I need a tethered camera crawler for big sewers, 700 to 1000 mm round. Our contractors' small robots can't climb debris there, and they film from down in the muck. The camera should sit within 30 mm of the pipe's middle at any size in that range, and pipes change size halfway through a run. It has to straddle a 150 mm ridge of silt, run at 12 m/min and keep up a 120 N pull on 250 m of tether. It goes down a 610 mm manhole on a single rope, and two people lift it out of the van, so 26 kg at most.

The operator wants zoom, endless rotation about the pipe's axis, and a view at least 120 degrees to either side. Whatever holds the camera should raise 2.5 kg of camera and lights, and give way if it hits the roof. The van supplies 110 V DC, and I want the robot to run on 95 W. Make it IP68 at 10 m of water, and have it warn the operator when a housing starts to leak. Customers also want to take the powered core out in the yard, with hand tools, and use it in smaller pipes. Keep that core within 150 mm over its axle ends. Its small wheels are a later job.

We'll build about 100 a year. We're a machining shop with a small assembly bench, so no part of ours can depend on a mould or die of its own.

---

**1. What the sewer asks for**

At 26 kg the robot weighs 255 N. Four cases set the sizes:
- the whole weight on one wheel, when it drops off a ledge
- 120 N of steady pull
- a skid turn on dry concrete
- 1 bar of water outside, or 1 bar of test gas inside

**2. A narrow core in a wide cradle**

One wide chassis would be simpler, but it could never serve small pipes. So I make a sealed six-axle core, 132 mm over its axle ends, and seat it in a cradle with four driven legs. Sixteen screws free it: four under the body, eight at the leg brackets and four at the drive drums.

The end axles are 220 mm apart and the tyres are 220 mm across, so on vertical legs the tyres would touch. The legs therefore lean out by 30 degrees. That gives a 349 mm wheelbase and 129 mm between tyres. The track is 336 mm. Nothing hangs lower than 177 mm over the middle 70 mm.

**3. Pull and turning**

- Each side has a 24 V planetary gearmotor rated at 3 N m and 60 rpm, of which about 2.9 N m reaches the axles. It lies lengthwise, because its 94 mm won't fit across a 38 mm bay. Mitre gears turn the middle axle, and two idlers carry the drive to the end axles. Chains would need tensioning inside a sealed case.
- Straight onto 220 mm tyres, the motors would pull only 2 x 2.9 / 0.11 = 53 N. Each leg therefore gears down by 58/20 = 2.9. With a tenth lost, the pull is 138 N and the speed 60 / 2.9 x 0.691 = 14.3 m/min.
- A skid turn at friction 0.6 takes 0.6 x 255 x 0.1745 / 0.336 x 0.11 = 8.7 N m a side. The wheels get 7.6 rated and 11.2 at peak, so dry turns must be short.
- If one leg takes a side's whole peak of 4.3 N m, its pinion's teeth carry 430 N. Bending is about 430 / (10 x 1 x 0.32) = 134 MPa, modest for hardened steel. Pressure on the flanks governs, at about 840 MPa, so pinion and idlers need about 50 HRC.
- With all the weight on one wheel, the shaft's 11.8 mm neck bends at 75 MPa. Its bearings stand 38 mm apart, and the outer one carries 255 x 100.5 / 38 = 674 N.

**4. Weight where grip needs it**

At 22.6 kg, a pull of 120 N needs a friction of 0.54. An aluminium body would weigh about a third as much as a brass one and lose grip, so the body is nickel-plated brass. Legs, rims and lift are aluminium 6061-T6, which keeps the total liftable.

**5. Keeping the camera in the middle**

Fixed posts can't follow a pipe that changes size, and a telescopic mast slides its seals through grit. A parallelogram of 170 mm links keeps the head level and needs only one sealed shaft.

- It swings from 4 to 73.5 degrees, which puts the camera's axis 293 to 444 mm above the tyres' lowest point.
- In a 1000 mm pipe the tyres' shoulders ride 33 mm up the wall. The camera then sits at 478 mm, 22 below the middle. At 700 mm the folded head sits 6 below, and a small lift centres it.
- The load takes 2.5 x 9.81 x 0.17 = 4.2 N m, and about 4.9 with carrier and links. The motor gives 0.9 x 30 x 0.25 = 6.75 N m through a self-locking worm, and I rate the lift at 6.5. Two 50 N gas struts take off another 2.2 N m when folded.
- Friction plates between shaft and links slip at 4 x 0.4 x 700 x 0.0063 = 7 N m, so a push down from the roof folds the lift and spares the worm wheel.

**6. A head that turns without winding its wires**

The fork rolls on a hollow spindle with a slip ring inside. The pod pans between the fork's arms, with a second slip ring in its trunnion.
- Roll: 0.16 x 60/18 = 0.53 N m. Without seal drag, that would hold 1.5 kg with its centre 36 mm off the axis. The head is nearly symmetrical, so most of the torque is left for the two seals.
- Pan: 0.16 x 38/18 = 0.34 N m, for a pod of roughly 0.4 kg that reaches 44 mm ahead of its axis. A pin in an arc groove stops it at 135 degrees each way.
- A bought zoom module sits behind a small pane of its own, with a tube round the lens that keeps the ring light out. A twin lamp stands on the carrier. A spring whisker stands on the upper arm.

**7. Water out, gas in**

Body, camera, and carrier with lamp are each filled with dry gas through a valve. On the six axles and the camera's spindle, two lip seals stand back to back, one for water and one for gas. The lift shaft and trunnions run in O-rings. The legs hold grease and no gas, so one pressure-rated seal at each end is enough. Pressure sensors in body and camera report a leak.

**8. One rope down the manhole**

A 10 mm stainless bow swings up from the lid, and springs lay it back out of the camera's way. With twice the weight on its middle, the bar bends at about 510 x 95 / 4 / 98 = 124 MPa. The robot hangs tail down. Hoisted with the lift up, the bow presses on the solid backs of carrier and lamp and folds the lift through its clutch, though only to about 25 degrees by my estimate, which is still to be tested.

**9. Power and cables**

The tether's 0.75 mm² supply cores have about 26 ohm/km, so the pair has 2 x 0.25 x 26 = 13 ohm and loses about 13 V at 95 W. A converter on the body's floor makes 24 V. The lead up the lift flexes at every stroke and wears first, so it plugs in at both ends and is changed without opening a housing.

**10. Making it without moulds or dies**

- Body, lid, legs, covers, links, carrier and lamp housing: milled. Pockets have round corners that an end mill can leave.
- Axles, wheel shafts and spindle: stainless 420, turned, hardened and ground where bearings and seals run.
- Drive gears: 42CrMo4, hobbed and hardened, with ground bores. The legs' pinions are cut on their shafts of stainless 420.
- Rims, drums, bosses and barrel: turned.
- Saddle, heat plate, link web and lamp plate: laser-cut flat.
- Bow and its springs: bent and coiled round plain formers. Gaskets: knife-cut from sheet.
- Nose cap and beacon case: machined plastic. The beacon's case must let its field out.
- Bought: tyres, motors, mitre gears, worm set, struts, bearings, seals, slip rings, camera module, converter and connectors.

**11. Order of assembly and service**

1. Fit axles, idlers and side covers to the body, then converter, motors, beacon, nose cap, heat plate and main board.
2. Build the worm drive into the lid and close it. Add links, clutches, carrier with lamp, and bow.
3. Build the camera, slide it into the carrier and lock it with two screws.
4. Bolt on the saddle. Slide each finished leg onto its axle, screw it to the saddle, then fit the wheels, each with one central bolt.
5. Fill the three gas housings and submerge everything. Each leg is leak-tested through its grease port.

**12. Check against the brief**

- Camera within 30 mm of the middle: met by geometry. Worst is 22 mm, at 1000 mm.
- 150 mm ridge: met for a narrow one. The belly clears 177 mm, but the legs and their bosses hang lower, so in a 1000 mm pipe the ridge must be under 105 mm wide above a height of 100 mm. A wider one is missed: unless the buyer confirms that his ridges are narrower, legs and bosses must move outward.
- Climbing debris: not shown. The step that the tyres can climb against the tether's pull has to be worked out and tried.
- 12 m/min: met, 14.3.
- 120 N pull: not yet shown. The gears alone take the tenth lost, and 138 N leaves 18 for other drag. Drag in the seals could take much of that margin, so drag and grip in slime are to be tested. Too much drag calls for a lower gear in the legs, for which the speed has room; too little grip, for ballast within the 26 kg.
- 610 mm manhole on one rope: to be tested. End-on, the folded robot is 402 x 388 mm, a 559 mm diagonal. If it hangs at only 45 degrees it needs about 595 mm, which is tight.
- 26 kg: met on paper at 22.6 kg. A tally of every piece comes to about 23.5. To be weighed.
- Zoom, 120 degrees to each side: met, with 135 degrees.
- Endless rotation: no stop limits it, but the roll motor's margin over its seals' drag is to be tested. If that is too small, the motor must be stronger.
- Raise 2.5 kg: met, 4.9 N m against 6.5. Giving way to a push from above, at 7 N m, is to be tested, since friction varies. Giving way to a square knock from the front is missed: it drives the lift against its upper stop. A low roof can strike a moving robot just so, on lamp or camera, so before release the mount that carries both must also yield backwards, and as it does, stop the robot driving forward but let it back away. Its joint, the force at which it yields and the way its stop signal reaches the drives have still to be worked out.
- 110 V and 95 W: open. Steady running takes 24 V x 3.5 A = 84 W, which fits if the converter is at least 89% efficient; its maker's data must confirm that. Both drives at their limit draw more for a moment, 115 W before the converter's loss. That misses the 95 W, so the main board must cap the total or the buyer allow the peak.
- IP68 at 10 m: to be tested.
- Leak warning: partly missed. Body and camera warn; the legs and the carrier with its lamp are only checked with a gauge. Before release the carrier needs a pressure sensor of its own. Each leg needs a water sensor too, unless the buyer agrees that a gauge check before each job is enough there; the grease plugs, sealed with threadlocker, must then become valves. How the new sensors report has to be worked out: the lift lead's eight cores are all taken, and no wire reaches the legs.
- Core within 150 mm, hand tools: met, 132 mm (138 over the middle axles' caps) and sixteen screws.
- No moulds or dies of our own: met, by the methods in section 10. For 100 a year, the machining and bench hours have still to be added up.

Weak spots I accept: one gear ratio, and no suspension but the tyres. Still open is the lack of a surge clamp on the video pair at the camera: the head board needs one unless a surge test shows that the main board's is enough.

The model doesn't yet include the changes needed before release: it still lacks the mount that yields backwards and its drive stop, the carrier's pressure sensor, and the legs' water sensors or valves. Nor does it include the changes that hang on a test or on the buyer's answer.

design.py (build123d, millimetres) builds the pieces and their assembly, and ends with product, the parts list, where each made piece names the folder of its shop programs. Its other words: bodies: what moves as one, the first standing still; joins: how the copies of a body hold; joints: a tree, each at 0 in the pose drawn; stops: copies that meet at the end of a range; loops: pins that close a linkage; couples: gears, screws, belts and cables; rolls: how it runs on the floor; springs: their two ends; order: each copy with the way it comes from, and how far; show: about six seconds of the product at work; along: threaded on before the wire is fixed; yearly: how many are made in a year; spec: the ratings, loads, sizes and flows of such a product; drives: what moves each axis; tools: tool points with their payload; harnesses: wires and cables with their ends, holds and runs, cut to length. Part 1 of 5:

FILE: design.py
import math

from build123d import *


# Tethered sewer crawler on its large-pipe cradle. It drives toward -y; +x is its left.

# ---- Standards and fits
PITCH = {1.6: 0.35, 2: 0.4, 2.5: 0.45, 3: 0.5, 4: 0.7, 5: 0.8, 6: 1}  # ISO 261, coarse
CLEARANCE = {1.6: 1.8, 2: 2.4, 2.5: 2.9, 3: 3.4, 4: 4.5, 5: 5.5, 6: 6.6}  # ISO 273, medium
COUNTERSINK = 2.24  # ISO 10642: head over thread diameter
PRESS, SEAT, RUN, PILOT = 0.02, 0.01, 0.03, 0.06  # on the diameter: interference, bearing seats (m5; N7 pressed, H6 sliding), running play, spigot play
TRACK, HEX_NECK = 0.05, (0.2, 2)  # a seal's track lies so far under the bearing seat; the neck behind a hexagon, under its flats and wide
LEAD_IN = 0.4
GASKET_SHEET, GASKET = 0.6, 0.5  # as cut and as squeezed
SEALING_WASHER = 0.9  # as squeezed
END_FLOAT = 0.2  # of shafts that a gasketed cover shuts in
CORD, GROOVE_W, GROOVE_DEEP, RUNNING_DEEP = 1.5, 2, 1.2, 1.3  # O-rings, squeezed by 20% at rest and 13% where a shaft turns
PCB = 1.6
# Ball bearings: bore, outside, width, inner ring's shoulder
B6800, B6801, B6903, B6002, B6804 = (10, 19, 5, 12.9), (12, 21, 5, 14.9), (17, 30, 7, 21.2), (15, 32, 9, 20.4), (20, 32, 7, 23.8)
B698, B6700, B618_3 = (8, 19, 6, 11.5), (10, 15, 3, 11.6), (3, 7, 2, 4.3)
HK0808, HK0810 = (8, 12, 8), (8, 12, 10)  # drawn cup needle bearings
AXLE_SEAL, GAS_SEAL, DRUM_SEAL, WHEEL_SEAL, ROLL_SEAL = (12, 22, 5), (12, 19, 5), (17, 30, 7), (15, 26, 7), (25, 35, 5)  # lip seals
CIRCLIP, CIRCLIP_GROOVE_W = (16.2, 1, 3.8, 2.3), 1.1  # DIN 471, 17 x 1: groove, thickness, lugs, back
AXLE_KEY, WHEEL_KEY, LIFT_KEY = (4, 8, 2.5, 1.8), (5, 14, 3, 2.3), (3, 10, 1.8, 1.4)  # DIN 6885: width, length, depth in shaft and hub
PORT_THREAD, PORT_PITCH, PORT_IN, PORT_H, LEAD_D = 12, 1.5, 6, 7, 4.9  # the lift lead's two panel sockets, M8 to IEC 61076-2-104

# ---- Wheels (widths are measured from the middle plane)
TYRE_D, TYRE_W, TYRE_WALL, TREAD_DEEP, TREAD_BLOCKS = 220, 66, 6, 3, 48
BEAD_D, RIM_W, RIM_D, RIM_FLANGE = 100.8, 48, 116, 4  # 2.50-4 split rim; the bead seat is ISO 3739-3, diameter code 4
WHEEL_X = 168
HUB_X, HUB_D, HUB_RECESS_D, HUB_FACE_X = 107, 50, 42, 122.5
DISH_MOUTH_D, DISH_FLOOR_D, DISH_FLOOR, RIM_STEP, HUB_BLEND = 94, 92, 4, (106, 1), 3
RIM_BOLT_R, RIM_HOLLOW, HUB_HOLLOW = 17, (42, 95, 25), (22, HUB_RECESS_D, 15)  # inner and outer diameter and depth
VALVE_D, VALVE_R, VALVE_DROP, VALVE_HOLE = 8, 31, 5, 10
LOCK_D, LOCK_T = 48, 5
WHEEL_HEX, WHEEL_HEX_D, WHEEL_SOCKET, WHEEL_CONE_L, WHEEL_SHAFT_END_X = 12, 13.6, 18, 3, 146  # the cone leads the seal on
RIM_SPIGOT, HUB_WEB = (20, 3), 6

# ---- Cradle legs (origin on the wheel's axis, y up the leg)
MODULE, AXLE_GEAR_Z = 1.25, 44  # in the crawler
LEG_MODULE, PINION_Z, LEG_IDLER_Z, WHEEL_GEAR_Z = 1, 20, 45, 58  # 2.9 : 1 in each leg
LEG_IDLERS = [LEG_MODULE * ((WHEEL_GEAR_Z + LEG_IDLER_Z) / 2 + k * LEG_IDLER_Z) for k in (0, 1)]
LEG_L = LEG_IDLERS[1] + LEG_MODULE * (LEG_IDLER_Z + PINION_Z) / 2
LEG_ANGLE, LEG_X, LEG_T = 30, 80, 22.5
LEG_TOP_W, LEG_FOOT_W, LEG_END, LEG_TOP_CORNER, LEG_FOOT_CORNER = 88, 66, 36, 19, 28
LEG_FLOOR, LEG_GEAR_AT, LEG_GEAR_W, LEG_BORE, WHEEL_SEAT_D, WHEEL_HUB_AT = 9, 10.5, 10, 36, 17, 4
LEG_COVER_T, LEG_BOSS_D, LEG_PILOT_D, LEG_PILOT_H = 3, 40, 61, 1.5
LEG_SCREWS = [(s * x, y) for x, y in ((28, -24), (36, 141)) for s in (-1, 1)]
LEG_BOLTS = [(s * x, y) for x, y in ((29, 25), (34, 92)) for s in (-1, 1)]
LEG_PIN_AT, LEG_PIN_L = 2, 22
LEG_BAYS = [(30, 36, 8), (33.5, 83, 8)], [(34, 101, 8), (36, 129, 8), (22, 149, 8)]  # the gear room reaches into the flanks between the screws
LEG_FLANK, LEG_THIN_FLOOR = [(29, 37, 8), (32.5, 82, 8), (11, 82, 8), (11, 37, 8)], 3  # the floor is thinner on each side of the idlers' pins
# The cover seats on metal, over an O-ring whose groove runs round the gear room, inside the screws
LEG_SEAL = [(32.5, -32.5, 32), (32.5, 13.5, 32), (12, 34, 5), (32, 34, 8), (35.5, 79, 10), (28, 86.5, 8), (28, 96, 8), (36.5, 104.5, 10), (38, 130, 10), (23, 151, 10)]
IDLER_PIN_D, WEB_DRILLINGS = 8, {AXLE_GEAR_Z: (17, 12), LEG_IDLER_Z: (13.5, 10), WHEEL_GEAR_Z: (19.2, 12)}  # radius and diameter of six holes
DRUM_D, DRUM_FLANGE_D, DRUM_FLANGE_T, DRUM_BOLT_R = 44, 58, 5, 25.5
DRUM_SEAMS_X, SEAM_W, SEAM_DEEP = (48, 58), 1.5, 0.6
DRUM_LOCK_X, DRUM_SEAL_X, DRUM_BEARINGS_X = 44.5, 56, (66, 81.5)
BOSS_D, BOSS_L, BOSS_CAP_T, BOSS_BOLT_R, BOSS_CAP_SPIGOT, BOSS_PLUG_AT = 60, 22, 3, 24, 5, -5
BRACKET_T, BRACKET_REACH, BRACKET_FOOT, BRACKET_TIP, BRACKET_LAND = 16, 45, 31, 58, 8
BRACKET_SCREWS = (64, 75)
SADDLE_T, SADDLE_L, SADDLE_SCREW_Y, SADDLE_SCREWS_X = 3.04, 288, 137, (46, 64)
BODY_BOLTS = [(s * x, y) for s in (-1, 1) for x, y in ((18, -125), (24, 131))]

AXLE_PITCH = 2 * MODULE * AXLE_GEAR_Z
AXLE_Z = TYRE_D / 2 + LEG_L * math.cos(math.radians(LEG_ANGLE))
WHEEL_Y = AXLE_PITCH + LEG_L * math.sin(math.radians(LEG_ANGLE))
OUTER_BEARING_AT = LEG_T - LEG_PILOT_H
INNER_BEARING_AT = BOSS_CAP_SPIGOT - BOSS_L
WHEEL_SEAL_AT = OUTER_BEARING_AT + B6002[2] + 1

# ---- Crawler body (heights are measured from the axles)
BODY_HALF, NOSE_Y, TAIL_Y, BELLY, DECK = 34, -146, 166, -36.5, 35.5
NOSE_BACK_Y, NOSE_CHAMFER, NOSE_EDGE, CHIN = -108.5, 5, 1.5, 8
BAY_HALF, BAY_Y, BAY_FLOOR, BAY_R = 19, (-133, 156), -21.5, 8  # motor bay
LOFT_HALF, LOFT_Y, LEDGE = 22.5, (-102, 150), 19.5  # room for the board and wires above the motors
SUMP_FLOOR, SUMPS_Y = -32.5, ((-119, -28.5), (-15.5, 15.5), (28.5, BAY_Y[1]))  # the bay is this deep but for the motor mounts' pads
GEAR_CASE_X, GEAR_CASE_R, AXLE_GEAR_W = 25, 29.5, 8
SIDE_T, SIDE_L, SIDE_H, SIDE_CORNER = 5, 288, 69, 7
SIDE_SCREWS = [(s * y, t * z) for y, z in ((27.5, 23), (82.5, 23), (136, 24)) for s in (-1, 1) for t in (-1, 1)]
AXLE_HEX, AXLE_HEX_D, AXLE_CONE_L, AXLE_HEX_X, AXLE_END_X = 10, 11.2, 2, 56, 66  # takes the crawler's own single-bolt wheels
SEAL_WEB, AXLE_CAP_D, AXLE_CAP_SPAN = 1.5, 34, (46, 69)
CAP_Z, CAP_W, CAP_TOP, CAP_BOTTOM, CAP_T, CAP_SCREW, NOSE_BORE = 10, 44, 25, 22, 4, 15, 26
CAP_RING, CAP_SPIGOT = 30, 6
BEACON, BEACON_Z, BEACON_CLEAR, BEACON_RING = (10, 36), 26, 14, 11  # the sonde's ferrite rod stands clear of the brass, behind the tail
BEACON_CASE_H, BEACON_FLANGE, BEACON_SCREW_X = 18, (48, 6), 19
SOCKET_THREAD, SOCKET_PITCH, SOCKET_HEX_T, PLUG_L, BOOT_L, TETHER_D = 20, 1.5, 5, 48, 34, 7
MOTOR_OFFSET, MOTOR_FACE, MOUNT_T, MOUNT_SCREW_X, MOUNT_SINK = 2.5, 26, 8, 12, 5.4
DRIVE_MOTOR = dict(d=32, gear=40, can=42, encoder=12, boss=(16, 2), shaft=(8, 7, 16), bolts=(13, 4, 45, 3))
BEVEL_MODULE, BEVEL_Z, BEVEL_FACE, BEVEL_MOUNT, BEVEL_BACK, BEVEL_BOSS = 1.5, 20, 7, 17.5, 1.5, (15, 8)  # case-hardened mitre gears: 1080 MPa on the flanks at peak torque
CONVERTER, CONVERTER_HOLES, CONVERTER_PINS, CONVERTER_Y = (36.8, 57.9, 12.7), (26.2, 47.2), 50.8, 113  # DOSA quarter brick; its baseplate gives its heat to the floor
EARTH_SCREW, EARTH_WASHER_T, EARTH_LUG_T = (127, 13), 0.5, 0.8  # in the bay's left wall
FLOOR_SCREWS = [(s * MOUNT_SCREW_X, t * (MOTOR_FACE - MOUNT_T / 2)) for t in (-1, 1) for s in (1, -1)]
CONVERTER_SCREWS = [(s * CONVERTER_HOLES[0] / 2, CONVERTER_Y + t * CONVERTER_HOLES[1] / 2) for t in (-1, 1) for s in (1, -1)]
MAIN_BOARD_HALF, MAIN_BOARD_Y, BOARD_SPACER = 21, (-100, 14), (3.2, 6, 0.8)
DRIVE_BRIDGES, DRIVE_HEADERS = [(-7, -81.5), (-13, -51)], [(-3, -92.5), (-11.5, -42)]  # on the main board, left and right
HEAT_PLATE_T, HEAT_PLATE_Y, PIN_WINDOW, HEAT_PAD = 2.28, (-97, -18), (15, 4), (12, 12, 1)  # the bridges' heat goes through pads and a plate, bedded in heat paste, to the body's ledges
MAIN_BOARD_SCREWS = [(-MOUNT_SCREW_X, MOUNT_T / 2 - MOTOR_FACE), (MOUNT_SCREW_X, MOUNT_T / 2 - MOTOR_FACE), (-17, -85)]

SIDE_X = BODY_HALF + GASKET
DRUM_X = SIDE_X + SIDE_T
AXLE_BEARING_X = SIDE_X + 1
GAS_SEAL_BACK_X = AXLE_BEARING_X + B6801[2] + 0.5 + GAS_SEAL[2]
AXLE_SEAL_X = GAS_SEAL_BACK_X + SEAL_WEB
SIDE_BOSS_X = AXLE_SEAL_X + AXLE_SEAL[2] + 0.5
PINION_HUB_AT = MOTOR_FACE - BEVEL_MOUNT
AXLE_START_X = GEAR_CASE_X - B6800[2]
MAIN_BOARD_AT = LEDGE + HEAT_PLATE_T + BOARD_SPACER[2]

# ---- Lid and lift (heights are measured from the lid's underside)
LID_Z = AXLE_Z + DECK + GASKET
LID_T, LID_END_Y, TONGUE_HALF, TONGUE_Y = 5, 164, 25, -141
LID_HALF = SIDE_X + SIDE_T
LID_SCREWS = [(s * x, y) for x, y in ((8, -137), (28, -79), (28, -27.5), (28, 18), (28, 82.5), (28, 152)) for s in (-1, 1)]
CHEEK_X, CHEEK_Y, CHEEK_H = 33, (-100, 20), 18.5
PAD_X, PAD_END, PAD_H, PAD_BLEND = 27, -80, 15.4, 5
SPINE_HALF, SPINE_Y, SPINE_H, RIDGE_H, TURRET_Y, TURRET_H = 13.5, (17, 142), 37.5, 10.5, 102, 28.5
LUG_HALF, LUG_R = 24.5, 7
LOW_PIVOT, PIVOT_STEP = (38, 14.5), (28, 16)
LINK_L, LINK_W, LINK_T, LINK_X = 170, 15, 6.7, 25.6
LIFT_POSE, LIFT_FOLDED, LIFT_RAISED = 40, 4, 73.5  # degrees above level: 151 of travel
PIVOT_D, PIVOT_SHOULDER, PIVOT_THREAD = 6, 8, 9.5  # ISO 7379, M5
LINK_BUSH, WORM_BUSH = (6, 8, 6, 12), (8, 10, 5.5, 15)  # bore, seat, length, flange
WEB_SPAN, WEB_T, WEB_SCREWS = (28, 118), 1.52, (38, 108)
LIFT_MAGNET, LIFT_MAGNET_AT = (12, 4.5), 79  # under the web: folded, it works the main board's home switch through the lid
STOP_PIN, STOP_DROP, LINK_TAIL = (6, 16), 18, 21  # raised, the upper links' tails meet pins under their pivots, before the struts run out
STRUT_X, STRUT_AT, STRUT_EYE_T, STRUT_OPEN, STRUT_STROKE = 17.6, 132, 5, 145, 40
LIFT_SHAFT_D, LIFT_END_D, LIFT_FLATS, LIFT_BUSH_D, LIFT_RING_X = 10, 8, 6.4, 14, 10
CLUTCH_D, CLUTCH_T, CLUTCH_NUT_H, EYE_RELIEF = 20, 2.5, 7, (22, 12, 1)
LINING = (8.2, 16, 1.3)  # four linings of friction 0.4, pressed with 700 N at a radius of 6.3, slip at 7 N m and so spare the worm wheel; O-rings round them keep the silt off
DISC_SPRING, DISC_SPRING_H, DISC_SPRINGS = (8.2, 18, 0.8), 0.95, 3  # in series, each 1.3 high when free
WORM_MODULE, WORM_D, WORM_WHEEL_Z, WORM_WHEEL_W, WORM_L, WORM_ROOM = 1, 12, 30, 10, 24, (12.4, 36, 32)  # 30 : 1, self-locking
WORM_Z = LOW_PIVOT[1] - (WORM_D + WORM_MODULE * WORM_WHEEL_Z) / 2
BLOCK_HALF, BLOCK_H, BLOCK_WALL, BLOCK_SINK, MOTOR_PLATE_T, PLATE_SCREW_X = 17, 16, 6, 3.5, 6, 14
BLOCK_SCREWS = [(s * 10.6, y) for s in (-1, 1) for y in (-14.5, 9.5)]
LIFT_MOTOR = dict(d=22, gear=30, can=24, encoder=8, boss=(10, 1), shaft=(4, 3.5, 12), bolts=(9.5, 2, 0, 2))
BAIL_PIVOT, BAIL_D, BAIL_EYE_D, BAIL_EYE_T, BAIL_SOCKET = (-90, 9.5), 10, 24, 15.5, 2
BAIL_SIDE, BAIL_RISE, BAIL_KINK, BAIL_R, BAIL_SWING = 168, 16, 25, 22, 139
BAIL_PIN_D, BAIL_PIN_IN, BAIL_HEAD_D, BAIL_WEB, BAIL_PLAY, BAIL_SLOT, BAIL_CAP_T = 8, 5.5, 12, 6, 0.25, (1.6, 2), 2.5
COIL_WIRE, COIL_R, COIL_PITCH, COIL_TURNS, COIL_BEND, COIL_LEG, COIL_PRELOAD = 1.2, 8, 1.3, 5.5, 1.5, 3, 25  # two such springs lay the bail back, with 0.4 N m at full swing
BAIL_TAB, BAIL_STOP_PIN, BAIL_STOP_R = (21, 12, 2.5), (5, 8), 17.5  # at full swing a tab on each eye meets a pin in the cheek
BAIL_X = LID_HALF + BAIL_PLAY + BAIL_EYE_T / 2

# ---- Carrier, camera and lamp (origin on the camera's axis in the carrier's front face, z forward, y up)
CARRIER_L, CARRIER_H, CARRIER_PIVOT = 68, 48, (-9, -32)
PORT_NOTCH, PORT_Y = (-1, -44), -13  # the lift lead's plug lies in a notch under the carrier's back, inside the circle that the bail sweeps
COUPLING_D, COUPLING_L, CHAMBER_D, CHAMBER_L, LOCK_AT, CLOCK_PIN_Y = 26, 13, 20, 38, -4.5, -19
COUPLING_MOUTH, CONTACTS_D, INSERT_RIB = (28, 7), 22, 3  # the lock screws open into the wider mouth, clear of the O-ring; a rib keys each contact insert
NECK_D, NECK_T, BARREL_RING, CONE_END, BARREL_END, HEAD_D = 50, 7, 14, 48, 63, 82
ROLL_SEALS_AT, ROLL_BEARING_AT, CHASSIS_BEARING_AT = 13, 19.5, 40.8  # the seals stand back to back: one keeps the water out, one the gas in
ROLL_SEAT, SLIP_RING_D, SLIP_RING_L, ROLL_ROTOR, INSERT_D, INSERT_L = (19, 17.2), 12.5, 20, (5, 4.3, 4), 18, 6  # the gear's seat has two flats, the slip ring's rotor one
BARREL_BORE, CHASSIS_AT, CHASSIS_TOP, CHASSIS_SINK, CHASSIS_PIN_R, POST_R, POST = 63, 39.5, 48, 3.5, 19.5, 25, (2.7, 5, 4)
POST_ANGLE, CHASSIS_SCREW_ANGLE, CHASSIS_PIN, PINION_ROOM = 60, 30, (3, 20), 12
FINE_MODULE, FINE_PINION_Z, ROLL_GEAR_Z, PAN_IDLER_Z, PAN_GEAR_Z, FINE_W = 0.5, 18, 60, 31, 38, 4
ROLL_MOTOR_X = FINE_MODULE * (FINE_PINION_Z + ROLL_GEAR_Z) / 2
MICRO_L, MICRO_SHAFT, MICRO_SCREW = 32, (3, 2.5, 10), 4.5  # N20 gearmotor
FINE_SOCKET, FINE_PILOT, JOURNAL_RELIEF, ROTOR_ARM_T = (6.2, 10.1), (2.45, 11.5), (6.4, 0.55), 1.5
MICRO_WALL, MICRO_SLOT, FINE_HUB_AT, FINE_TEETH_AT, FINE_COLLAR = 3.4, 5.6, 4, 9, 0.3  # from the motor's face; a ball bearing just beyond the teeth takes their force
HEAD_BOLT_R, HEAD_BOLT_AT, FORK_SPIGOT = 36, 50, 6
FORK_ROOT, PAN_AT, FORK_TIP_R, FORK_GAP, FORK_FLAT = 85.5, 138, 25, 26.5, 36.5
FORK_HOLLOW_R, FORK_HOLLOW_END, PAN_MOTOR_SEAT, ARM_FLOOR, ARM_PIN_IN = 26, 83, 24, 32.5, 3.5
HEAD_VALVE, HEAD_VALVE_WELL, FOOT_VALVE = (35.5, 0, 74), 13, (40, -28)  # the camera, and the carrier with its lamp, are each filled and leak-tested through a valve of their own
PAN_IDLERS = [FINE_MODULE * ((PAN_GEAR_Z + PAN_IDLER_Z) / 2 + k * PAN_IDLER_Z) for k in range(3)]  # behind the pan axis
PAN_MOTOR_BACK = PAN_IDLERS[2] + FINE_MODULE * (PAN_IDLER_Z + FINE_PINION_Z) / 2
ARM_COVER_W, ARM_COVER_T, ARM_COVER_FRONT = 37, 4.5, 17
ARM_ROOM_W, ARM_ROOM_L, WIRE_RECESS, ARM_SEAL_W = 21, 58, 2.7, 25  # each cover seats on metal, over an O-ring in a groove round the room
ARM_SCREWS = [(s * x, back) for x, back in ((12.5, -10.5), (15.5, 15), (15.5, 43), (12.5, 68.5)) for s in (-1, 1)]
FLANK_SCREW, FLANK_SPOT_D = (23, 31, 101), 5.5  # each flank of each arm is tapped for a guard; a set screw keeps the silt out
FEELER_AT, FEELER_D, FEELER_L, FEELER_LEAN, FEELER_IN = (15.5, 29), 2, 52, 15, 5
PAN_POSE, PAN_RANGE = 20, 135
PAN_STOP_R, PAN_STOP_IN, PAN_TRACK = 6, 3.6, (3.5, 3.1)  # on the dry side of the seal, a pin in the pan gear runs in an arc groove of the lower cover
THRUST_WASHER, PAN_FLOAT = (10.2, 18, 1), 0.1  # two washers centre the pod in the fork and keep grit from its seals
TRUNNION_SEAT, TRUNNION_THREAD, TRUNNION_HEX, TONGUE, POD_FLATS = 21, (8, 0.5), (11, 12.4, 2.2), (9, 6, 2.5), (-13, 17)  # each trunnion slides through its bearing and is screwed down on a shoulder in the pod
PAN_HOME_R, PAN_MAGNET, HALL_SWITCH = 22, (6, 3), (4, 3, 1.5)  # looking ahead, the pod's magnet lies under a switch in the upper arm
PAN_SLIP_AT, PAN_SLIP_L, PAN_ROTOR, STRAP_T, STRAP_L = 21.3, 13, (3, 4), 1, 11  # the pod's slip ring lies in the hollow trunnion
POD_W, POD_D, POD_BACK, POD_FRONT, POD_BORE, WINDOW_AT = 52, 60, -36, 16, 40, 42
FLUTES, FLUTE_W, FLUTE_L = (-10.5, -3.5, 3.5, 10.5), 4, 38
BEZEL_SPIGOT, BEZEL_WEB, BEZEL_BOLT_R, WINDOW_D, GLASS_T = 5, (31, 34), 23, 38, 3
WINDOW_OPEN, WINDOW_RING_T, LENS_OPEN, LIGHT_PORT = 35.5, 1.9, 15, (14.5, 6, 46)  # the four light ports' radius, width and arc
LENS_PANE_D, LENS_TUBE_D = 17, 19  # a tube and a pane of its own keep the LEDs' light from the lens
LENS_D, MODULE_W, MODULE_L, MODULE_SCREW_X, RING_WIRE_Y = 14, 24, 44, 12, 14.5
TRUNNION_BORE, ARM_WIRE_HOLE, GROMMET_BORE, GROMMET_L = 6, 9, 2.7, 4
LAMP_Y, LAMP_W, LAMP_H, LAMP_R, LAMP_FRONT, LAMP_BACK, LAMP_TAPER = 76, 80, 38, 7, 53, -45, (8, 30)
LAMP_EYE_X, LAMP_EYE_D, LAMP_GLASS_D, LAMP_BEZEL_T, LAMP_PLATE_T, LAMP_ROOM = 19, 30, 33, 9, 2.28, 8  # the plate holds the glasses in against the gas
LAMP_ROOM_L, LAMP_ROOM_W, LAMP_SEAL_W = 42, 28, 32  # the bezel seats on metal, over an O-ring in a groove round the room
LAMP_RAMP = 3  # a bail that is hoisted with the lift up presses on the solid backs of carrier and lamp, folds the lift through its clutch, and rides over this edge
LAMP_POCKET = [(7, 0, 5.7), (19, 0, 5.7), (19, 10, 6), (36, 30, 6), (36, 41, 6), (7, 41, 6)]  # in the underside, on each side of the wire way
LAMP_BEZEL_SCREWS = [(x, y) for x in (-35, 35) for y in (-14, 14)]
FOOT_W, FOOT_FRONT, FOOT_CHIN = 44, 24, 34
FOOT_BOLTS = [(x, z) for x in (-16.5, 16.5) for z in (-38, -18)]
FOOT_WELL, FOOT_WELL_AT, LAMP_WIRE_AT = (22, 34), -23, -32

UP, DOWN = (Align.CENTER, Align.CENTER, Align.MIN), (Align.CENTER, Align.CENTER, Align.MAX)


# ---- Features that many pieces share. Holes go down from the current locations.
def sin(degrees):
    return math.sin(math.radians(degrees))


def cos(degrees):
    return math.cos(math.radians(degrees))


def facing(origin, way):
    return Location(Plane(origin=origin, z_dir=way))


def drilled(d, depth):
    Cylinder(d / 2, depth, align=DOWN, mode=Mode.SUBTRACT)


def seat(d, depth, lead=LEAD_IN):
    drilled(d, depth)
    Cone(d / 2, d / 2 + lead, lead, align=DOWN, mode=Mode.SUBTRACT)


def tapped(m, depth):
    drilled(m, depth)
    drilled(m - PITCH[m], depth + 2 * PITCH[m])


def countersunk(m, depth):
    seat(CLEARANCE[m], depth, (COUNTERSINK * m - CLEARANCE[m]) / 2)


def outline(corners, plane=Plane.XY):
    """A sketch through corners (x, y) or (x, y, radius)."""
    turn = sum(a[0] * b[1] - a[1] * b[0] for a, b in zip(corners, [*corners[1:], corners[0]]))
    with BuildSketch(plane) as flat:
        Polygon(*[c[:2] for c in corners][:: 1 if turn > 0 else -1], align=None)
        for x, y, radius in [c for c in corners if len(c) == 3]:
            fillet(flat.vertices().sort_by_distance((x, y, 0))[0], radius)
    return flat.sketch


def both_sides(corners):
    return [*corners, *[(-c[0], *c[1:]) for c in corners[::-1]]]


def contour(start, steps, way, lead, least):
    """(radius, z) along one side of a turned piece. A step is (diameter, end), or (diameter, end, end diameter) for a cone; the outer corners of shoulders higher than least get a lead-in."""
    points, z = [], start
    for d, end, *cone in steps:
        points += [p for p in ((d / 2, z), ((cone[0] if cone else d) / 2, end)) if not points or p != points[-1]]
        z = end
    ends = [(points[0][0] - way * 9, start), *points, (points[-1][0] - way * 9, z)]
    out = []
    for a, (r, z), b in zip(ends, ends[1:], ends[2:]):
        if a[1] == z and b[0] == r and way * (r - a[0]) > least and b[1] - z > 2 * lead:
            out += [(r - way * lead, z), (r, z + lead)]
        elif b[1] == z and a[0] == r and way * (r - b[0]) > least and z - a[1] > 2 * lead:
            out += [(r, z - lead), (r - way * lead, z)]
        else:
            out.append((r, z))
    return out


def contours(start, outside, inside=None, lead=LEAD_IN, least=1.3):
    return contour(start, outside, 1, lead, least), contour(start, inside, -1, lead, least) if inside else [(0, start), (0, outside[-1][1])]


def half_section(turning):
    outside, inside = contours(**turning)
    return outline(outside + inside[::-1], Plane.XZ)


def ring_groove(d, middle, deep=GROOVE_DEEP):
    """The steps of a spigot of diameter d up to the far wall of its O-ring groove."""
    return [(d, middle - GROOVE_W / 2), (round(d) - 2 * deep, middle + GROOVE_W / 2)]


def annulus(inner, outer, plane=Plane.XY):
    with BuildSketch(plane) as flat:
        Circle(outer / 2)
        Circle(inner / 2, mode=Mode.SUBTRACT)
    return flat.sketch


def face_groove(middle, plane):
    return annulus(middle - GROOVE_W, middle + GROOVE_W, plane)


def arc_slot(radius, width, arc):
    """A round-ended slot along a circle, with its middle on +x."""
    with BuildSketch() as slot:
        with BuildLine(mode=Mode.PRIVATE):
            middle = CenterArc((0, 0), radius, -arc / 2, arc)
        SlotArc(middle, width)
    return slot.sketch


def straight_slot(between, width, plane=Plane.XY):
    with BuildSketch(plane) as slot:
        SlotCenterToCenter(between, width)
    return slot.sketch


def groove_along(middle):
    """The mouth of an O-ring's groove that follows the rim of a sketch."""
    outer, inner = (Face(middle.wire().offset_2d(s * GROOVE_W / 2, Kind.INTERSECTION)) for s in (1, -1))
    return outer - inner


def hexagon_end(d, cone, across, corners, start, end):
    """The steps from a seal's track to a hexagon that begins at start: a cone, up which the lip rides from under the flats, and a neck."""
    neck, root = across - HEX_NECK[0], start - HEX_NECK[1]
    return [(d - TRACK, root - cone), (d - TRACK, root, neck), (neck, start), (corners, end)]


def flank(module, teeth, backlash):
    """(radius, degrees from the tooth's middle) along a 20 degree involute, from root to tip."""
    pitch = module * teeth / 2
    base, root, tip = pitch * cos(20), pitch - 1.25 * module, pitch + module
    involute = lambda r: math.tan(a := math.acos(min(base / r, 1))) - a
    first = max(base, root)
    radii = [root] * (root < base) + [first + (tip - first) * t for t in (0, 0.2, 0.45, 0.7, 1)]
    return [(r, math.degrees((math.pi * module / 2 - backlash) / (2 * pitch) + involute(pitch) - involute(r))) for r in radii]


def backlash_of(module):
    return 0.08 * module


def gear_outline(module, teeth, backlash):
    side = flank(module, teeth, backlash)
    with BuildSketch() as flat:
        with BuildLine():
            edges = []
            for middle in (k * 360 / teeth for k in range(teeth)):
                rise, fall = ([Vector(r * cos(middle + s * a), r * sin(middle + s * a)) for r, a in side] for s in (-1, 1))
                for points in (rise, fall):
                    edges += [Edge.make_line(*points[:2])] * (len(points) - 5) + [Edge.make_spline(points[-5:])]
                edges.append(Edge.make_three_point_arc(rise[-1], Vector(cos(middle), sin(middle)) * side[-1][0], fall[-1]))
                edges.append(Edge.make_line(fall[0], rise[0].rotate(Axis.Z, 360 / teeth)))
            add(edges)
        make_face()
    return flat.sketch


def tooth_gaps(module, teeth, z):
    """The sketch of all that the hob takes away."""
    with BuildSketch(Plane.XY.offset(z)) as gaps:
        Circle(tip_d(module, teeth))
        add(gear_outline(module, teeth, backlash_of(module)), mode=Mode.SUBTRACT)
    return gaps.sketch


def tip_d(module, teeth):
    return module * (teeth + 2) - 0.05  # the blank is turned just under the full tip


def hub_keyway(bore, key):
    Box(bore / 2 + key[3], key[0], 100, align=(Align.MIN, Align.CENTER, Align.CENTER), mode=Mode.SUBTRACT)


def drilled_web(teeth):
    radius, d = WEB_DRILLINGS[teeth]
    with PolarLocations(radius, 6, 30):
        Hole(d / 2)


def keyseat(d, key, middle):
    """The floor of a keyseat on the +x side of a shaft."""
    with BuildSketch(Plane.YZ.offset(d / 2 - key[2])) as floor:
        with Locations((0, middle)):
            SlotOverall(key[1], key[0], rotation=90)
    return floor.sketch


def hexagon(across, z=0):
    return outline([(across / 2 / cos(30) * cos(a), across / 2 / cos(30) * sin(a)) for a in range(0, 360, 60)], Plane.XY.offset(z))


def round_the_hexagon(across, z):
    return hexagon(3 * across, z) - hexagon(across, z)


def d_section(d, flat, z=0):
    with BuildSketch(Plane.XY.offset(z)) as section:
        Circle(d / 2)
        with Locations((flat, 0)):
            Rectangle(d, d, mode=Mode.SUBTRACT)
    return section.sketch


def two_flats(d, across, z=0):
    with BuildSketch(Plane.XY.offset(z)) as section:
        Circle(d / 2)
        Rectangle(across, d, mode=Mode.INTERSECT)
    return section.sketch


def gear_room(circles, plane, blend):
    """One pocket round a train of gears: circles (x, y, radius), their cusps blended."""
    with BuildSketch(plane) as room:
        for x, y, r in circles:
            with Locations((x, y)):
                Circle(r)
        on = lambda v: sum(abs(math.hypot(v.X - x, v.Y - y) - r) < 1e-4 for x, y, r in circles)
        fillet([v for v in room.vertices() if on(v) > 1], blend)
    return room.sketch


def rounded_box(half, span, radius, plane):
    return outline(both_sides([(half, span[0], radius), (half, span[1], radius)]), plane)


# ---- Crawler
def make_body():
    top = DECK + GASKET + LID_T
    with BuildPart() as body:
        side = [(NOSE_Y + CHIN, BELLY), (TAIL_Y - CHIN, BELLY), (TAIL_Y, BELLY + CHIN), (TAIL_Y, DECK), (NOSE_BACK_Y, DECK), (NOSE_BACK_Y, top), (NOSE_Y, top), (NOSE_Y, BELLY + CHIN)]
        extrude(outline(side, Plane.YZ), BODY_HALF, both=True)
        chamfer(body.edges().filter_by(Axis.Y).group_by(Axis.Z)[-1], NOSE_CHAMFER)
        chamfer(body.edges().group_by(Axis.Y)[0].sort_by(Axis.Z)[1:], NOSE_EDGE)
        extrude(rounded_box(TONGUE_HALF + 0.2, (TONGUE_Y - 0.2, 0), BAY_R, Plane.XY.offset(DECK)), top, mode=Mode.SUBTRACT)
        # Motor bay, with a pillar for the board, and the loft above it
        pillar = MAIN_BOARD_SCREWS[2][1]
        bay = [(BAY_HALF, BAY_Y[0], BAY_R), (BAY_HALF, BAY_Y[1], BAY_R), (-BAY_HALF, BAY_Y[1], BAY_R), (-BAY_HALF, pillar + 14, BAY_R), (-14, pillar + 4, BAY_R), (-14, pillar - 4, BAY_R), (-BAY_HALF, pillar - 14, BAY_R), (-BAY_HALF, BAY_Y[0], BAY_R)]
        extrude(outline(bay, Plane.XY.offset(BAY_FLOOR)), top - BAY_FLOOR, mode=Mode.SUBTRACT)
        for span in SUMPS_Y:
            sump = Plane.XY.offset(SUMP_FLOOR)
            extrude(outline(bay, sump) & rounded_box(BAY_HALF, span, BAY_R, sump), BAY_FLOOR - SUMP_FLOOR, mode=Mode.SUBTRACT)
        extrude(rounded_box(LOFT_HALF, LOFT_Y, BAY_R, Plane.XY.offset(LEDGE)), DECK - LEDGE, mode=Mode.SUBTRACT)
        with Locations((*MAIN_BOARD_SCREWS[2], LEDGE)):
            tapped(3, 6.5)
        with Locations(*[(x, y, DECK) for x, y in LID_SCREWS]):
            tapped(3, 7.5)
        for s in (1, -1):  # gear cases
            floor = Plane(origin=(s * GEAR_CASE_X, 0, 0), x_dir=(0, s, 0), z_dir=(s, 0, 0))
            extrude(gear_room([(k * AXLE_PITCH / 2, 0, GEAR_CASE_R) for k in range(-2, 3)], floor, 2), BODY_HALF, mode=Mode.SUBTRACT)
            with Locations(floor):
                with GridLocations(AXLE_PITCH, 0, 3, 1):
                    seat(B6800[1] + SEAT, B6800[2])
                    drilled(16, GEAR_CASE_X - BAY_HALF)
                with GridLocations(AXLE_PITCH, 0, 2, 1):
                    seat(IDLER_PIN_D - PRESS, GEAR_CASE_X - BAY_HALF)
                with Locations(*[(y, z, BODY_HALF - GEAR_CASE_X) for y, z in SIDE_SCREWS]):
                    tapped(3, 6)
        with Locations(*[(x, y, SUMP_FLOOR) for x, y in CONVERTER_SCREWS]):
            drilled(3.2, SUMP_FLOOR - BELLY)
        with Locations(*[facing((x, y, BELLY), (0, 0, -1)) for x, y in BODY_BOLTS]):
            tapped(5, 10.5)
        with Locations(*[facing((x, y, BELLY), (0, 0, -1)) for x, y in FLOOR_SCREWS]):
            drilled(8, MOUNT_SINK)
            drilled(4.2, BAY_FLOOR - BELLY)
        with Locations(facing((GEAR_CASE_X, *EARTH_SCREW), (1, 0, 0))):
            drilled(4, GEAR_CASE_X - BAY_HALF)  # M4
        nose = Plane.XZ.offset(-NOSE_Y).shift_origin((0, NOSE_Y, CAP_Z))
        with Locations(nose):
            seat(NOSE_BORE, CAP_SPIGOT + END_FLOAT)
            drilled(20, BAY_Y[0] - NOSE_Y + 1)  # the way in for the gas
            with GridLocations(2 * CAP_SCREW, 2 * CAP_SCREW, 2, 2):
                tapped(3, 7)
        extrude(face_groove(CAP_RING + CORD, nose), -GROOVE_DEEP, mode=Mode.SUBTRACT)
        with Locations(facing((0, TAIL_Y, 0), (0, 1, 0))):
            drilled(SOCKET_THREAD, TAIL_Y - BAY_Y[1])
        tail = Plane(origin=(0, TAIL_Y, BEACON_Z), x_dir=(-1, 0, 0), z_dir=(0, 1, 0))
        with Locations(tail):  # the beacon's leads and screws
            drilled(6, TAIL_Y - BAY_Y[1])
            with GridLocations(2 * BEACON_SCREW_X, 0, 2, 1):
                tapped(4, 7.5)
        extrude(face_groove(BEACON_RING + CORD, tail), -GROOVE_DEEP, mode=Mode.SUBTRACT)
    return body.part


def side_outline():
    y, z = SIDE_L / 2, SIDE_H / 2
    return outline(both_sides([(y - SIDE_CORNER, -z), (y, SIDE_CORNER - z), (y, z - SIDE_CORNER), (y - SIDE_CORNER, z)]))


def make_side_cover():
    boss, bearing = SIDE_BOSS_X - SIDE_X, AXLE_BEARING_X + B6801[2] + END_FLOAT - SIDE_X
    with BuildPart() as cover:
        extrude(side_outline(), SIDE_T)
        chamfer(cover.edges().group_by(Axis.Z)[-1], 0.8)
        with GridLocations(AXLE_PITCH, 0, 3, 1):
            Cylinder((B6903[1] - PILOT) / 2, boss, align=UP)  # the drums centre on these
        chamfer(cover.edges().group_by(Axis.Z)[-1], 0.8)
        # Two seals stand back to back on a web: the outer keeps the water out, the inner keeps the gas in
        with Locations((0, 0, boss)), GridLocations(AXLE_PITCH, 0, 3, 1):
            seat(AXLE_SEAL[1], SIDE_BOSS_X - AXLE_SEAL_X)
            drilled(13, boss)
        with Locations(Rot(180, 0, 0)):
            with GridLocations(AXLE_PITCH, 0, 3, 1):
                seat(B6801[1] + SEAT, bearing)
                with Locations((0, 0, -bearing)):
                    seat(GAS_SEAL[1], GAS_SEAL_BACK_X - SIDE_X - bearing)
            with GridLocations(AXLE_PITCH, 0, 2, 1):
                seat(IDLER_PIN_D + PRESS, 3)  # the idler pins locate the cover
        with Locations(*[(y, z, SIDE_T) for y, z in SIDE_SCREWS]):
            countersunk(3, SIDE_T)
    return cover.part


def make_side_gasket():
    with BuildPart() as gasket:
        extrude(side_outline(), GASKET_SHEET)
        extrude(gear_room([(k * AXLE_PITCH / 2, 0, GEAR_CASE_R) for k in range(-2, 3)], Plane.XY, 2), GASKET_SHEET, mode=Mode.SUBTRACT)
        with Locations(*SIDE_SCREWS):
            Hole(CLEARANCE[3] / 2)
    return gasket.part


# Axles are measured from the middle plane
AXLE_STEPS = [(B6800[0] + SEAT, GEAR_CASE_X), (B6801[0] + PRESS, GEAR_CASE_X + 0.5 + AXLE_GEAR_W), (14.5, AXLE_BEARING_X), (B6801[0] + SEAT, AXLE_BEARING_X + B6801[2]),
              *hexagon_end(B6801[0], AXLE_CONE_L, AXLE_HEX, AXLE_HEX_D, AXLE_HEX_X, AXLE_END_X)]
AXLE_GROUND = (B6800[0] + SEAT, B6801[0] + PRESS, B6801[0] + SEAT, B6801[0] - TRACK)
END_AXLE = dict(start=AXLE_START_X, outside=AXLE_STEPS)
MIDDLE_AXLE = dict(start=AXLE_START_X - 7.5, outside=[(DRIVE_MOTOR["shaft"][0], AXLE_START_X), *AXLE_STEPS])
AXLE_KEY_X = GEAR_CASE_X + 0.4 + AXLE_KEY[1] / 2


def make_end_axle(turning=END_AXLE):
    with BuildPart() as axle:
        revolve(half_section(turning), Axis.Z)
        extrude(keyseat(B6801[0], AXLE_KEY, AXLE_KEY_X), AXLE_KEY[0], mode=Mode.SUBTRACT)
        extrude(round_the_hexagon(AXLE_HEX - PILOT, AXLE_HEX_X), AXLE_END_X, mode=Mode.SUBTRACT)
        with Locations((0, 0, AXLE_END_X)):
            tapped(5, 10.5)
    return axle.part


def make_middle_axle():
    d, flat, _ = DRIVE_MOTOR["shaft"]
    with BuildPart() as axle:
        add(make_end_axle(MIDDLE_AXLE))
        with Locations((flat, 0, AXLE_START_X)):
            Box(d, d, AXLE_START_X, align=DOWN, mode=Mode.SUBTRACT)  # the flat that drives the mitre gear
    return axle.part


AXLE_CAP = dict(start=AXLE_CAP_SPAN[0], outside=[(AXLE_CAP_D, AXLE_CAP_SPAN[1])], lead=1)
AXLE_CAP_BORE = B6903[1] - PILOT - 4 * PRESS


def make_axle_cap():
    """Keeps grit from the middle axle's seal while the cradle is on."""
    with BuildPart() as cap:
        revolve(half_section(AXLE_CAP), Axis.Z)
        with Locations(Pos(0, 0, AXLE_CAP_SPAN[0]) * Rot(180, 0, 0)):
            seat(AXLE_CAP_BORE, AXLE_END_X + 1 - AXLE_CAP_SPAN[0])
    return cap.part


AXLE_GEAR = dict(start=0, outside=[(tip_d(MODULE, AXLE_GEAR_Z), AXLE_GEAR_W)], inside=[(B6801[0], AXLE_GEAR_W)])


def make_axle_gear():
    with BuildPart() as gear:
        revolve(half_section(AXLE_GEAR), Axis.Z)
        extrude(tooth_gaps(MODULE, AXLE_GEAR_Z, 0), AXLE_GEAR_W, mode=Mode.SUBTRACT)
        hub_keyway(B6801[0], AXLE_KEY)
        drilled_web(AXLE_GEAR_Z)
    return gear.part


def idler_turning(module, teeth, width, hub, bore, below, above):
    return dict(start=-below, outside=[(hub, 0), (tip_d(module, teeth), width), (hub, width + above)], inside=[(bore, width + above)], lead=0.3 * module)


BODY_IDLER = idler_turning(MODULE, AXLE_GEAR_Z, AXLE_GEAR_W, 16, HK0808[1] - SEAT, 0.4, 0.9 - END_FLOAT)
LEG_IDLER = idler_turning(LEG_MODULE, LEG_IDLER_Z, LEG_GEAR_W, 16, HK0810[1] - SEAT, 1.4, 1.9 - END_FLOAT)
PAN_IDLER = idler_turning(FINE_MODULE, PAN_IDLER_Z, FINE_W, 6, 3 + RUN, 0.4, FINE_COLLAR - 0.1)


def make_body_idler(turning=BODY_IDLER, module=MODULE, teeth=AXLE_GEAR_Z, width=AXLE_GEAR_W):
    with BuildPart() as idler:
        revolve(half_section(turning), Axis.Z)
        extrude(tooth_gaps(module, teeth, 0), width, mode=Mode.SUBTRACT)
        if teeth in WEB_DRILLINGS:
            drilled_web(teeth)
    return idler.part


def make_motor_mount():
    """Origin on the motor's axis in the face that it seats on."""
    radius, count, first, screw = DRIVE_MOTOR["bolts"]
    with BuildPart() as mount:
        with Locations((MOTOR_OFFSET, (LEDGE + BAY_FLOOR) / 2)):
            Box(2 * BAY_HALF - 0.2, LEDGE - BAY_FLOOR, MOUNT_T, align=UP)
        chamfer(mount.edges().filter_by(Axis.Z), 1)
        with Locations(Rot(180, 0, 0)):
            seat(DRIVE_MOTOR["boss"][0], MOUNT_T)
            with PolarLocations(radius, count, first):
                drilled(CLEARANCE[screw], MOUNT_T)
        with Locations((0, 0, MOUNT_T)):
            seat(B698[1] - SEAT, MOUNT_T + B698[2] - PINION_HUB_AT)  # this bearing takes the mitre gear's side load and thrust, and sets its distance
        with Locations(*[facing((MOTOR_OFFSET + s * MOUNT_SCREW_X, BAY_FLOOR, MOUNT_T / 2), (0, -1, 0)) for s in (-1, 1)]):
            tapped(4, 6.5)
        with Locations(*[facing((MOTOR_OFFSET + s * MOUNT_SCREW_X, LEDGE, MOUNT_T / 2), (0, 1, 0)) for s in (-1, 1)]):
            tapped(3, 6.5)
    return mount.part


def make_heat_plate():
    with BuildPart() as plate:
        with BuildSketch():
            add(rounded_box(LOFT_HALF - 0.3, HEAT_PLATE_Y, 4, Plane.XY))
            with Locations(*MAIN_BOARD_SCREWS):
                Circle(CLEARANCE[3] / 2, mode=Mode.SUBTRACT)
            with Locations(*DRIVE_HEADERS):
                SlotOverall(*PIN_WINDOW, mode=Mode.SUBTRACT)  # room for the headers' pins
        extrude(amount=HEAT_PLATE_T)
    return plate.part


def make_nose_cap():
    half = CAP_W / 2
    with BuildPart() as cap:
        with BuildSketch() as shield:
            with BuildLine():
                Polyline((-half, 15), (-half, -16), (-14, -CAP_BOTTOM), (14, -CAP_BOTTOM), (half, -16), (half, 15))
                ThreePointArc((half, 15), (0, CAP_TOP), (-half, 15))
            make_face()
            fillet(shield.vertices(), 6)
        extrude(amount=CAP_T)
        chamfer(cap.edges().group_by(Axis.Z)[-1], 0.8)
        Cylinder((NOSE_BORE - 0.2) / 2, CAP_SPIGOT, align=DOWN)
        chamfer(cap.edges().group_by(Axis.Z)[0], LEAD_IN)
        with GridLocations(2 * CAP_SCREW, 2 * CAP_SCREW, 2, 2):
            Hole(CLEARANCE[3] / 2)
        Hole(5 / 2)  # M5, for the fill valve
    return cap.part


def make_beacon_case():
    """Of plastic, which lets the sonde's field out; origin on the tail's face."""
    half, (wide, thick), deep = BEACON_CASE_H / 2, BEACON_FLANGE, BEACON_CLEAR + BEACON[1]
    with BuildPart() as case:
        extrude(outline(both_sides([(wide / 2, 0), (wide / 2, thick, 1), (half, thick, 5), (half, deep + 3, 4)]), Plane.XZ), half, both=True)
        with Locations(Rot(180, 0, 0)):
            drilled(BEACON[0] + 0.2, deep)
            with GridLocations(2 * BEACON_SCREW_X, 0, 2, 1):
                drilled(CLEARANCE[4], thick)
    return case.part

# ---- Cradle
def leg_outline():
    top, foot = LEG_TOP_W / 2, LEG_FOOT_W / 2
    with BuildSketch() as flat:
        with BuildLine():
            Line((foot, -LEG_FOOT_CORNER), (top, LEG_L + LEG_TOP_CORNER))
            ThreePointArc((top, LEG_L + LEG_TOP_CORNER), (0, LEG_L + LEG_END), (-top, LEG_L + LEG_TOP_CORNER))
            Line((-top, LEG_L + LEG_TOP_CORNER), (-foot, -LEG_FOOT_CORNER))
            ThreePointArc((-foot, -LEG_FOOT_CORNER), (0, -LEG_END), (foot, -LEG_FOOT_CORNER))
        make_face()
        fillet(flat.vertices(), 2)
    return flat.sketch


def leg_room(z):
    with BuildSketch(Plane.XY.offset(z)) as room:
        Circle(LEG_PILOT_D / 2)
        with Locations(*[(0, y) for y in LEG_IDLERS]):
            Circle(tip_d(LEG_MODULE, LEG_IDLER_Z) / 2 + 1)
        for bay in LEG_BAYS:
            add(outline(both_sides(bay)))
    return room.sketch


def make_leg():
    with BuildPart() as leg:
        extrude(leg_outline(), LEG_T)
        chamfer(leg.edges().group_by(Axis.Z)[0], 0.8)
        extrude(leg_room(LEG_FLOOR), LEG_T, mode=Mode.SUBTRACT)
        extrude(groove_along(outline(both_sides(LEG_SEAL), Plane.XY.offset(LEG_T))), GROOVE_DEEP, dir=(0, 0, -1), mode=Mode.SUBTRACT)
        for s in (-1, 1):
            extrude(outline([(s * x, y, r) for x, y, r in LEG_FLANK], Plane.XY.offset(LEG_THIN_FLOOR)), LEG_FLOOR - LEG_THIN_FLOOR, mode=Mode.SUBTRACT)
        with Locations(*[(0, y, LEG_FLOOR) for y in LEG_IDLERS]):
            seat(IDLER_PIN_D - PRESS, LEG_FLOOR - LEG_PIN_AT)
        with Locations(*[(0, y, LEG_FLOOR) for y in BRACKET_SCREWS]):
            countersunk(4, LEG_FLOOR)
        with Locations(*[(x, y, LEG_T) for x, y in LEG_SCREWS]):
            tapped(4, 10)
        with Locations(*LEG_BOLTS):
            Hole(CLEARANCE[4] / 2)
        for y, radius in ((0, BOSS_BOLT_R), (LEG_L, DRUM_BOLT_R)):
            with Locations(Pos(0, y) * Rot(180, 0, 0)):
                seat(LEG_BORE, LEG_FLOOR)
                with PolarLocations(radius, 4, 45):
                    tapped(3, 6)
    return leg.part


def make_leg_cover():
    boss = WHEEL_SEAL_AT + WHEEL_SEAL[2] - LEG_T
    with BuildPart() as cover:
        extrude(leg_outline(), LEG_COVER_T)
        chamfer(cover.edges().group_by(Axis.Z)[-1], 0.8)
        Cylinder(LEG_BOSS_D / 2, boss, align=UP)  # carries the outer bearing and the seal
        chamfer(cover.edges().group_by(Axis.Z)[-1], 0.8)
        Cylinder((LEG_PILOT_D - PILOT) / 2, LEG_PILOT_H, align=DOWN)
        chamfer(cover.edges().group_by(Axis.Z)[0], LEAD_IN)
        with Locations((0, 0, boss)):
            seat(WHEEL_SEAL[1], WHEEL_SEAL[2])
            drilled(23, boss)
        with Locations(Pos(0, 0, -LEG_PILOT_H) * Rot(180, 0, 0)):
            seat(B6002[1] + SEAT, B6002[2])
        with Locations(*[Pos(0, y) * Rot(180, 0, 0) for y in LEG_IDLERS]):
            seat(IDLER_PIN_D + RUN, LEG_PIN_AT + LEG_PIN_L + END_FLOAT - LEG_T, 0.3)  # the idler pins' outer ends
        with Locations(*LEG_SCREWS, *LEG_BOLTS):
            Hole(CLEARANCE[4] / 2)
    return cover.part


DRUM_END_X = DRUM_BEARINGS_X[1] + B6903[2]
DRUM = dict(start=DRUM_X, outside=[(DRUM_D - 3, DRUM_X + 1.5, DRUM_D), *[step for x in DRUM_SEAMS_X for step in ((DRUM_D, x), (DRUM_D - 2 * SEAM_DEEP, x + SEAM_W))],
                                   (DRUM_D, LEG_X - DRUM_FLANGE_T), (DRUM_FLANGE_D, LEG_X), *ring_groove(LEG_BORE - PILOT, LEG_X + 3), (LEG_BORE - PILOT, DRUM_END_X)],
            inside=[(B6903[1] - SEAT, DRUM_BEARINGS_X[0] + B6903[2]), (26, DRUM_BEARINGS_X[1]), (B6903[1] + SEAT, DRUM_END_X)])  # the bearing beside the pinion slides in


def make_drum():
    with BuildPart() as drum:
        revolve(half_section(DRUM), Axis.Z)
        with Locations((0, 0, LEG_X)), PolarLocations(DRUM_BOLT_R, 4, 45):
            drilled(CLEARANCE[3], DRUM_FLANGE_T)
        with Locations(facing((DRUM_D / 2, 0, DRUM_LOCK_X), (1, 0, 0))):
            drilled(5, DRUM_D / 2)  # M5, for the screw that locks it on the side cover's boss
    return drum.part


PINION_X = LEG_X + LEG_GEAR_AT
ADAPTOR_X = AXLE_HEX_X - HEX_NECK[1]
ADAPTOR = dict(start=ADAPTOR_X, outside=[(B6903[0] - 1.5, ADAPTOR_X + 1.5, B6903[0] - TRACK), (B6903[0] - TRACK, DRUM_BEARINGS_X[0] - CIRCLIP_GROOVE_W), (CIRCLIP[0], DRUM_BEARINGS_X[0]),
                                         (B6903[0] + SEAT, DRUM_END_X), (20, PINION_X), (tip_d(LEG_MODULE, PINION_Z), PINION_X + LEG_GEAR_W)])
ADAPTOR_SOCKET, ADAPTOR_PILOT = 12.4, (10.2, 15)


def make_axle_adaptor():
    """Slides onto the axle's hexagon; the leg's pinion is cut on its other end."""
    with BuildPart() as shaft:
        revolve(half_section(ADAPTOR), Axis.Z)
        extrude(tooth_gaps(LEG_MODULE, PINION_Z, DRUM_END_X), LEG_T, mode=Mode.SUBTRACT)
        extrude(hexagon(AXLE_HEX, ADAPTOR["start"]), ADAPTOR_SOCKET, mode=Mode.SUBTRACT)
        with Locations(Pos(0, 0, ADAPTOR["start"]) * Rot(180, 0, 0)):
            drilled(*ADAPTOR_PILOT)
    return shaft.part


def make_leg_idler():
    return make_body_idler(LEG_IDLER, LEG_MODULE, LEG_IDLER_Z, LEG_GEAR_W)


WHEEL_GEAR = dict(start=WHEEL_HUB_AT, outside=[(26, LEG_GEAR_AT), (tip_d(LEG_MODULE, WHEEL_GEAR_Z), LEG_GEAR_AT + LEG_GEAR_W)], inside=[(WHEEL_SEAT_D, LEG_GEAR_AT + LEG_GEAR_W)])


def make_wheel_gear():
    with BuildPart() as gear:
        revolve(half_section(WHEEL_GEAR), Axis.Z)
        extrude(tooth_gaps(LEG_MODULE, WHEEL_GEAR_Z, LEG_GEAR_AT), LEG_GEAR_W, mode=Mode.SUBTRACT)
        hub_keyway(WHEEL_SEAT_D, WHEEL_KEY)
        drilled_web(WHEEL_GEAR_Z)
    return gear.part


WHEEL_HEX_AT = HUB_FACE_X - LEG_X
WHEEL_SHAFT = dict(start=INNER_BEARING_AT, outside=[(B6002[0] + SEAT, INNER_BEARING_AT + B6002[2]), (20, WHEEL_HUB_AT), (WHEEL_SEAT_D + PRESS, OUTER_BEARING_AT), (B6002[0] + SEAT, OUTER_BEARING_AT + B6002[2]),
                                                    *hexagon_end(B6002[0], WHEEL_CONE_L, WHEEL_HEX, WHEEL_HEX_D, WHEEL_HEX_AT, WHEEL_HEX_AT + WHEEL_SOCKET - 1), (WHEEL_HEX - 0.2, WHEEL_SHAFT_END_X - LEG_X)])
WHEEL_KEY_AT = WHEEL_HUB_AT + 1.5 + WHEEL_KEY[1] / 2


def make_wheel_shaft():
    with BuildPart() as shaft:
        revolve(half_section(WHEEL_SHAFT), Axis.Z)
        extrude(keyseat(WHEEL_SEAT_D, WHEEL_KEY, WHEEL_KEY_AT), WHEEL_KEY[0], mode=Mode.SUBTRACT)
        extrude(round_the_hexagon(WHEEL_HEX - PILOT, WHEEL_HEX_AT), LEG_X, mode=Mode.SUBTRACT)
        with Locations((0, 0, WHEEL_SHAFT_END_X - LEG_X)):
            tapped(6, 12)
    return shaft.part


BEARING_BOSS = dict(start=-BOSS_L, outside=[(BOSS_D, 0), *ring_groove(LEG_BORE - PILOT, 3), (LEG_BORE - PILOT, 7)], inside=[(B6002[1] - SEAT, INNER_BEARING_AT + B6002[2]), (28, 7)])
BOSS_CAP = dict(start=-BOSS_CAP_T, outside=[(BOSS_D, 0), *ring_groove(B6002[1] - PILOT, BOSS_CAP_SPIGOT / 2), (B6002[1] - PILOT, BOSS_CAP_SPIGOT - END_FLOAT)])


def make_bearing_boss():
    with BuildPart() as boss:
        revolve(half_section(BEARING_BOSS), Axis.Z)
        with PolarLocations(BOSS_BOLT_R, 4, 45):
            drilled(CLEARANCE[3], BOSS_L)
        with Locations(facing((BOSS_D / 2, 0, BOSS_PLUG_AT), (1, 0, 0))):
            drilled(5, BOSS_D / 2)  # M5, for the plug of the hole through which the leg is greased and leak-tested
    return boss.part


def make_boss_cap():
    with BuildPart() as cap:
        revolve(half_section(BOSS_CAP), Axis.Z)
        with Locations((0, 0, BOSS_CAP_SPIGOT)):
            drilled(25, 1.5)  # it bears on the outer ring only
        with PolarLocations(BOSS_BOLT_R, 4, 45):
            drilled(CLEARANCE[3], BOSS_CAP_T)
    return cap.part


SADDLE_Z = AXLE_Z + BELLY - SADDLE_T


def bracket_top(lean):
    """The saddle's underside, seen from a leg that leans one way (1) or the other (-1)."""
    return Rot(0, 0, -lean * LEG_ANGLE) * Pos(lean * (SADDLE_SCREW_Y - WHEEL_Y), SADDLE_Z - TYRE_D / 2) * Rot(-90, 0, 0)


def make_bracket():
    with BuildPart() as bracket:
        with BuildSketch(Plane.YZ):
            with BuildLine():
                Polyline((BRACKET_TIP, -BRACKET_REACH), (LEG_L, -BRACKET_REACH), (LEG_L, 0), (BRACKET_FOOT, 0), (BRACKET_FOOT, -BRACKET_LAND))
                RadiusArc((BRACKET_FOOT, -BRACKET_LAND), (BRACKET_TIP, -BRACKET_REACH), 60)
            make_face()
        extrude(amount=BRACKET_T / 2, both=True)
        split(bisect_by=Plane(bracket_top(1)), keep=Keep.BOTTOM)
        with Locations(*[Pos(0, 0, x - LEG_X) * bracket_top(1) for x in SADDLE_SCREWS_X]):
            tapped(5, 10.5)
        with Locations(*[(0, y) for y in BRACKET_SCREWS]):
            tapped(4, 8.5)
            drilled(8, GROOVE_DEEP)  # O-rings seal the screws' way into the leg
    return bracket.part


def make_mirrored_bracket():
    with BuildPart() as bracket:
        add(make_bracket())
        mirror(about=Plane.YZ, mode=Mode.REPLACE)
    return bracket.part


SADDLE_SCREWS = [(s * x, t * SADDLE_SCREW_Y) for s in (-1, 1) for t in (-1, 1) for x in SADDLE_SCREWS_X]


def make_saddle():
    with BuildPart() as saddle:
        with BuildSketch():
            RectangleRounded(2 * LEG_X - 1, SADDLE_L, 4)
            with Locations(*SADDLE_SCREWS, *BODY_BOLTS):
                Circle(CLEARANCE[5] / 2, mode=Mode.SUBTRACT)
            with GridLocations(112, 80, 2, 3):
                SlotOverall(60, 20, rotation=90, mode=Mode.SUBTRACT)  # drains
            with Locations(*FLOOR_SCREWS, *CONVERTER_SCREWS):
                Circle(8.5 / 2, mode=Mode.SUBTRACT)  # the screws of the motors and the converter come out through these
        extrude(amount=SADDLE_T)
    return saddle.part


# The rim's halves are measured from the tyre's middle
RIM_EDGE = RIM_W / 2 + RIM_FLANGE
HUB_FACE_AT, SHAFT_END_AT = HUB_FACE_X - WHEEL_X, WHEEL_SHAFT_END_X - WHEEL_X  # the wheel bolt draws the hub's web onto the shaft's end
INNER_RIM = dict(start=HUB_X - WHEEL_X, outside=[(HUB_D, -RIM_EDGE - HUB_BLEND), (HUB_D, -RIM_EDGE, HUB_D + 2 * HUB_BLEND), (RIM_D, -RIM_W / 2), (BEAD_D, 0)],
                 inside=[(HUB_RECESS_D, HUB_FACE_AT), (CLEARANCE[6], SHAFT_END_AT + HUB_WEB), (RIM_SPIGOT[0], 0)])
OUTER_RIM = dict(start=-RIM_SPIGOT[1], outside=[(RIM_SPIGOT[0] - PILOT, 0), (BEAD_D, RIM_W / 2), (RIM_D, RIM_EDGE)],
                 inside=[(CLEARANCE[6], DISH_FLOOR), (DISH_FLOOR_D, RIM_EDGE - RIM_STEP[1], DISH_MOUTH_D), (RIM_STEP[0], RIM_EDGE)], lead=0.8)
LOCK_DISC = dict(start=0, outside=[(LOCK_D, LOCK_T)], lead=1)
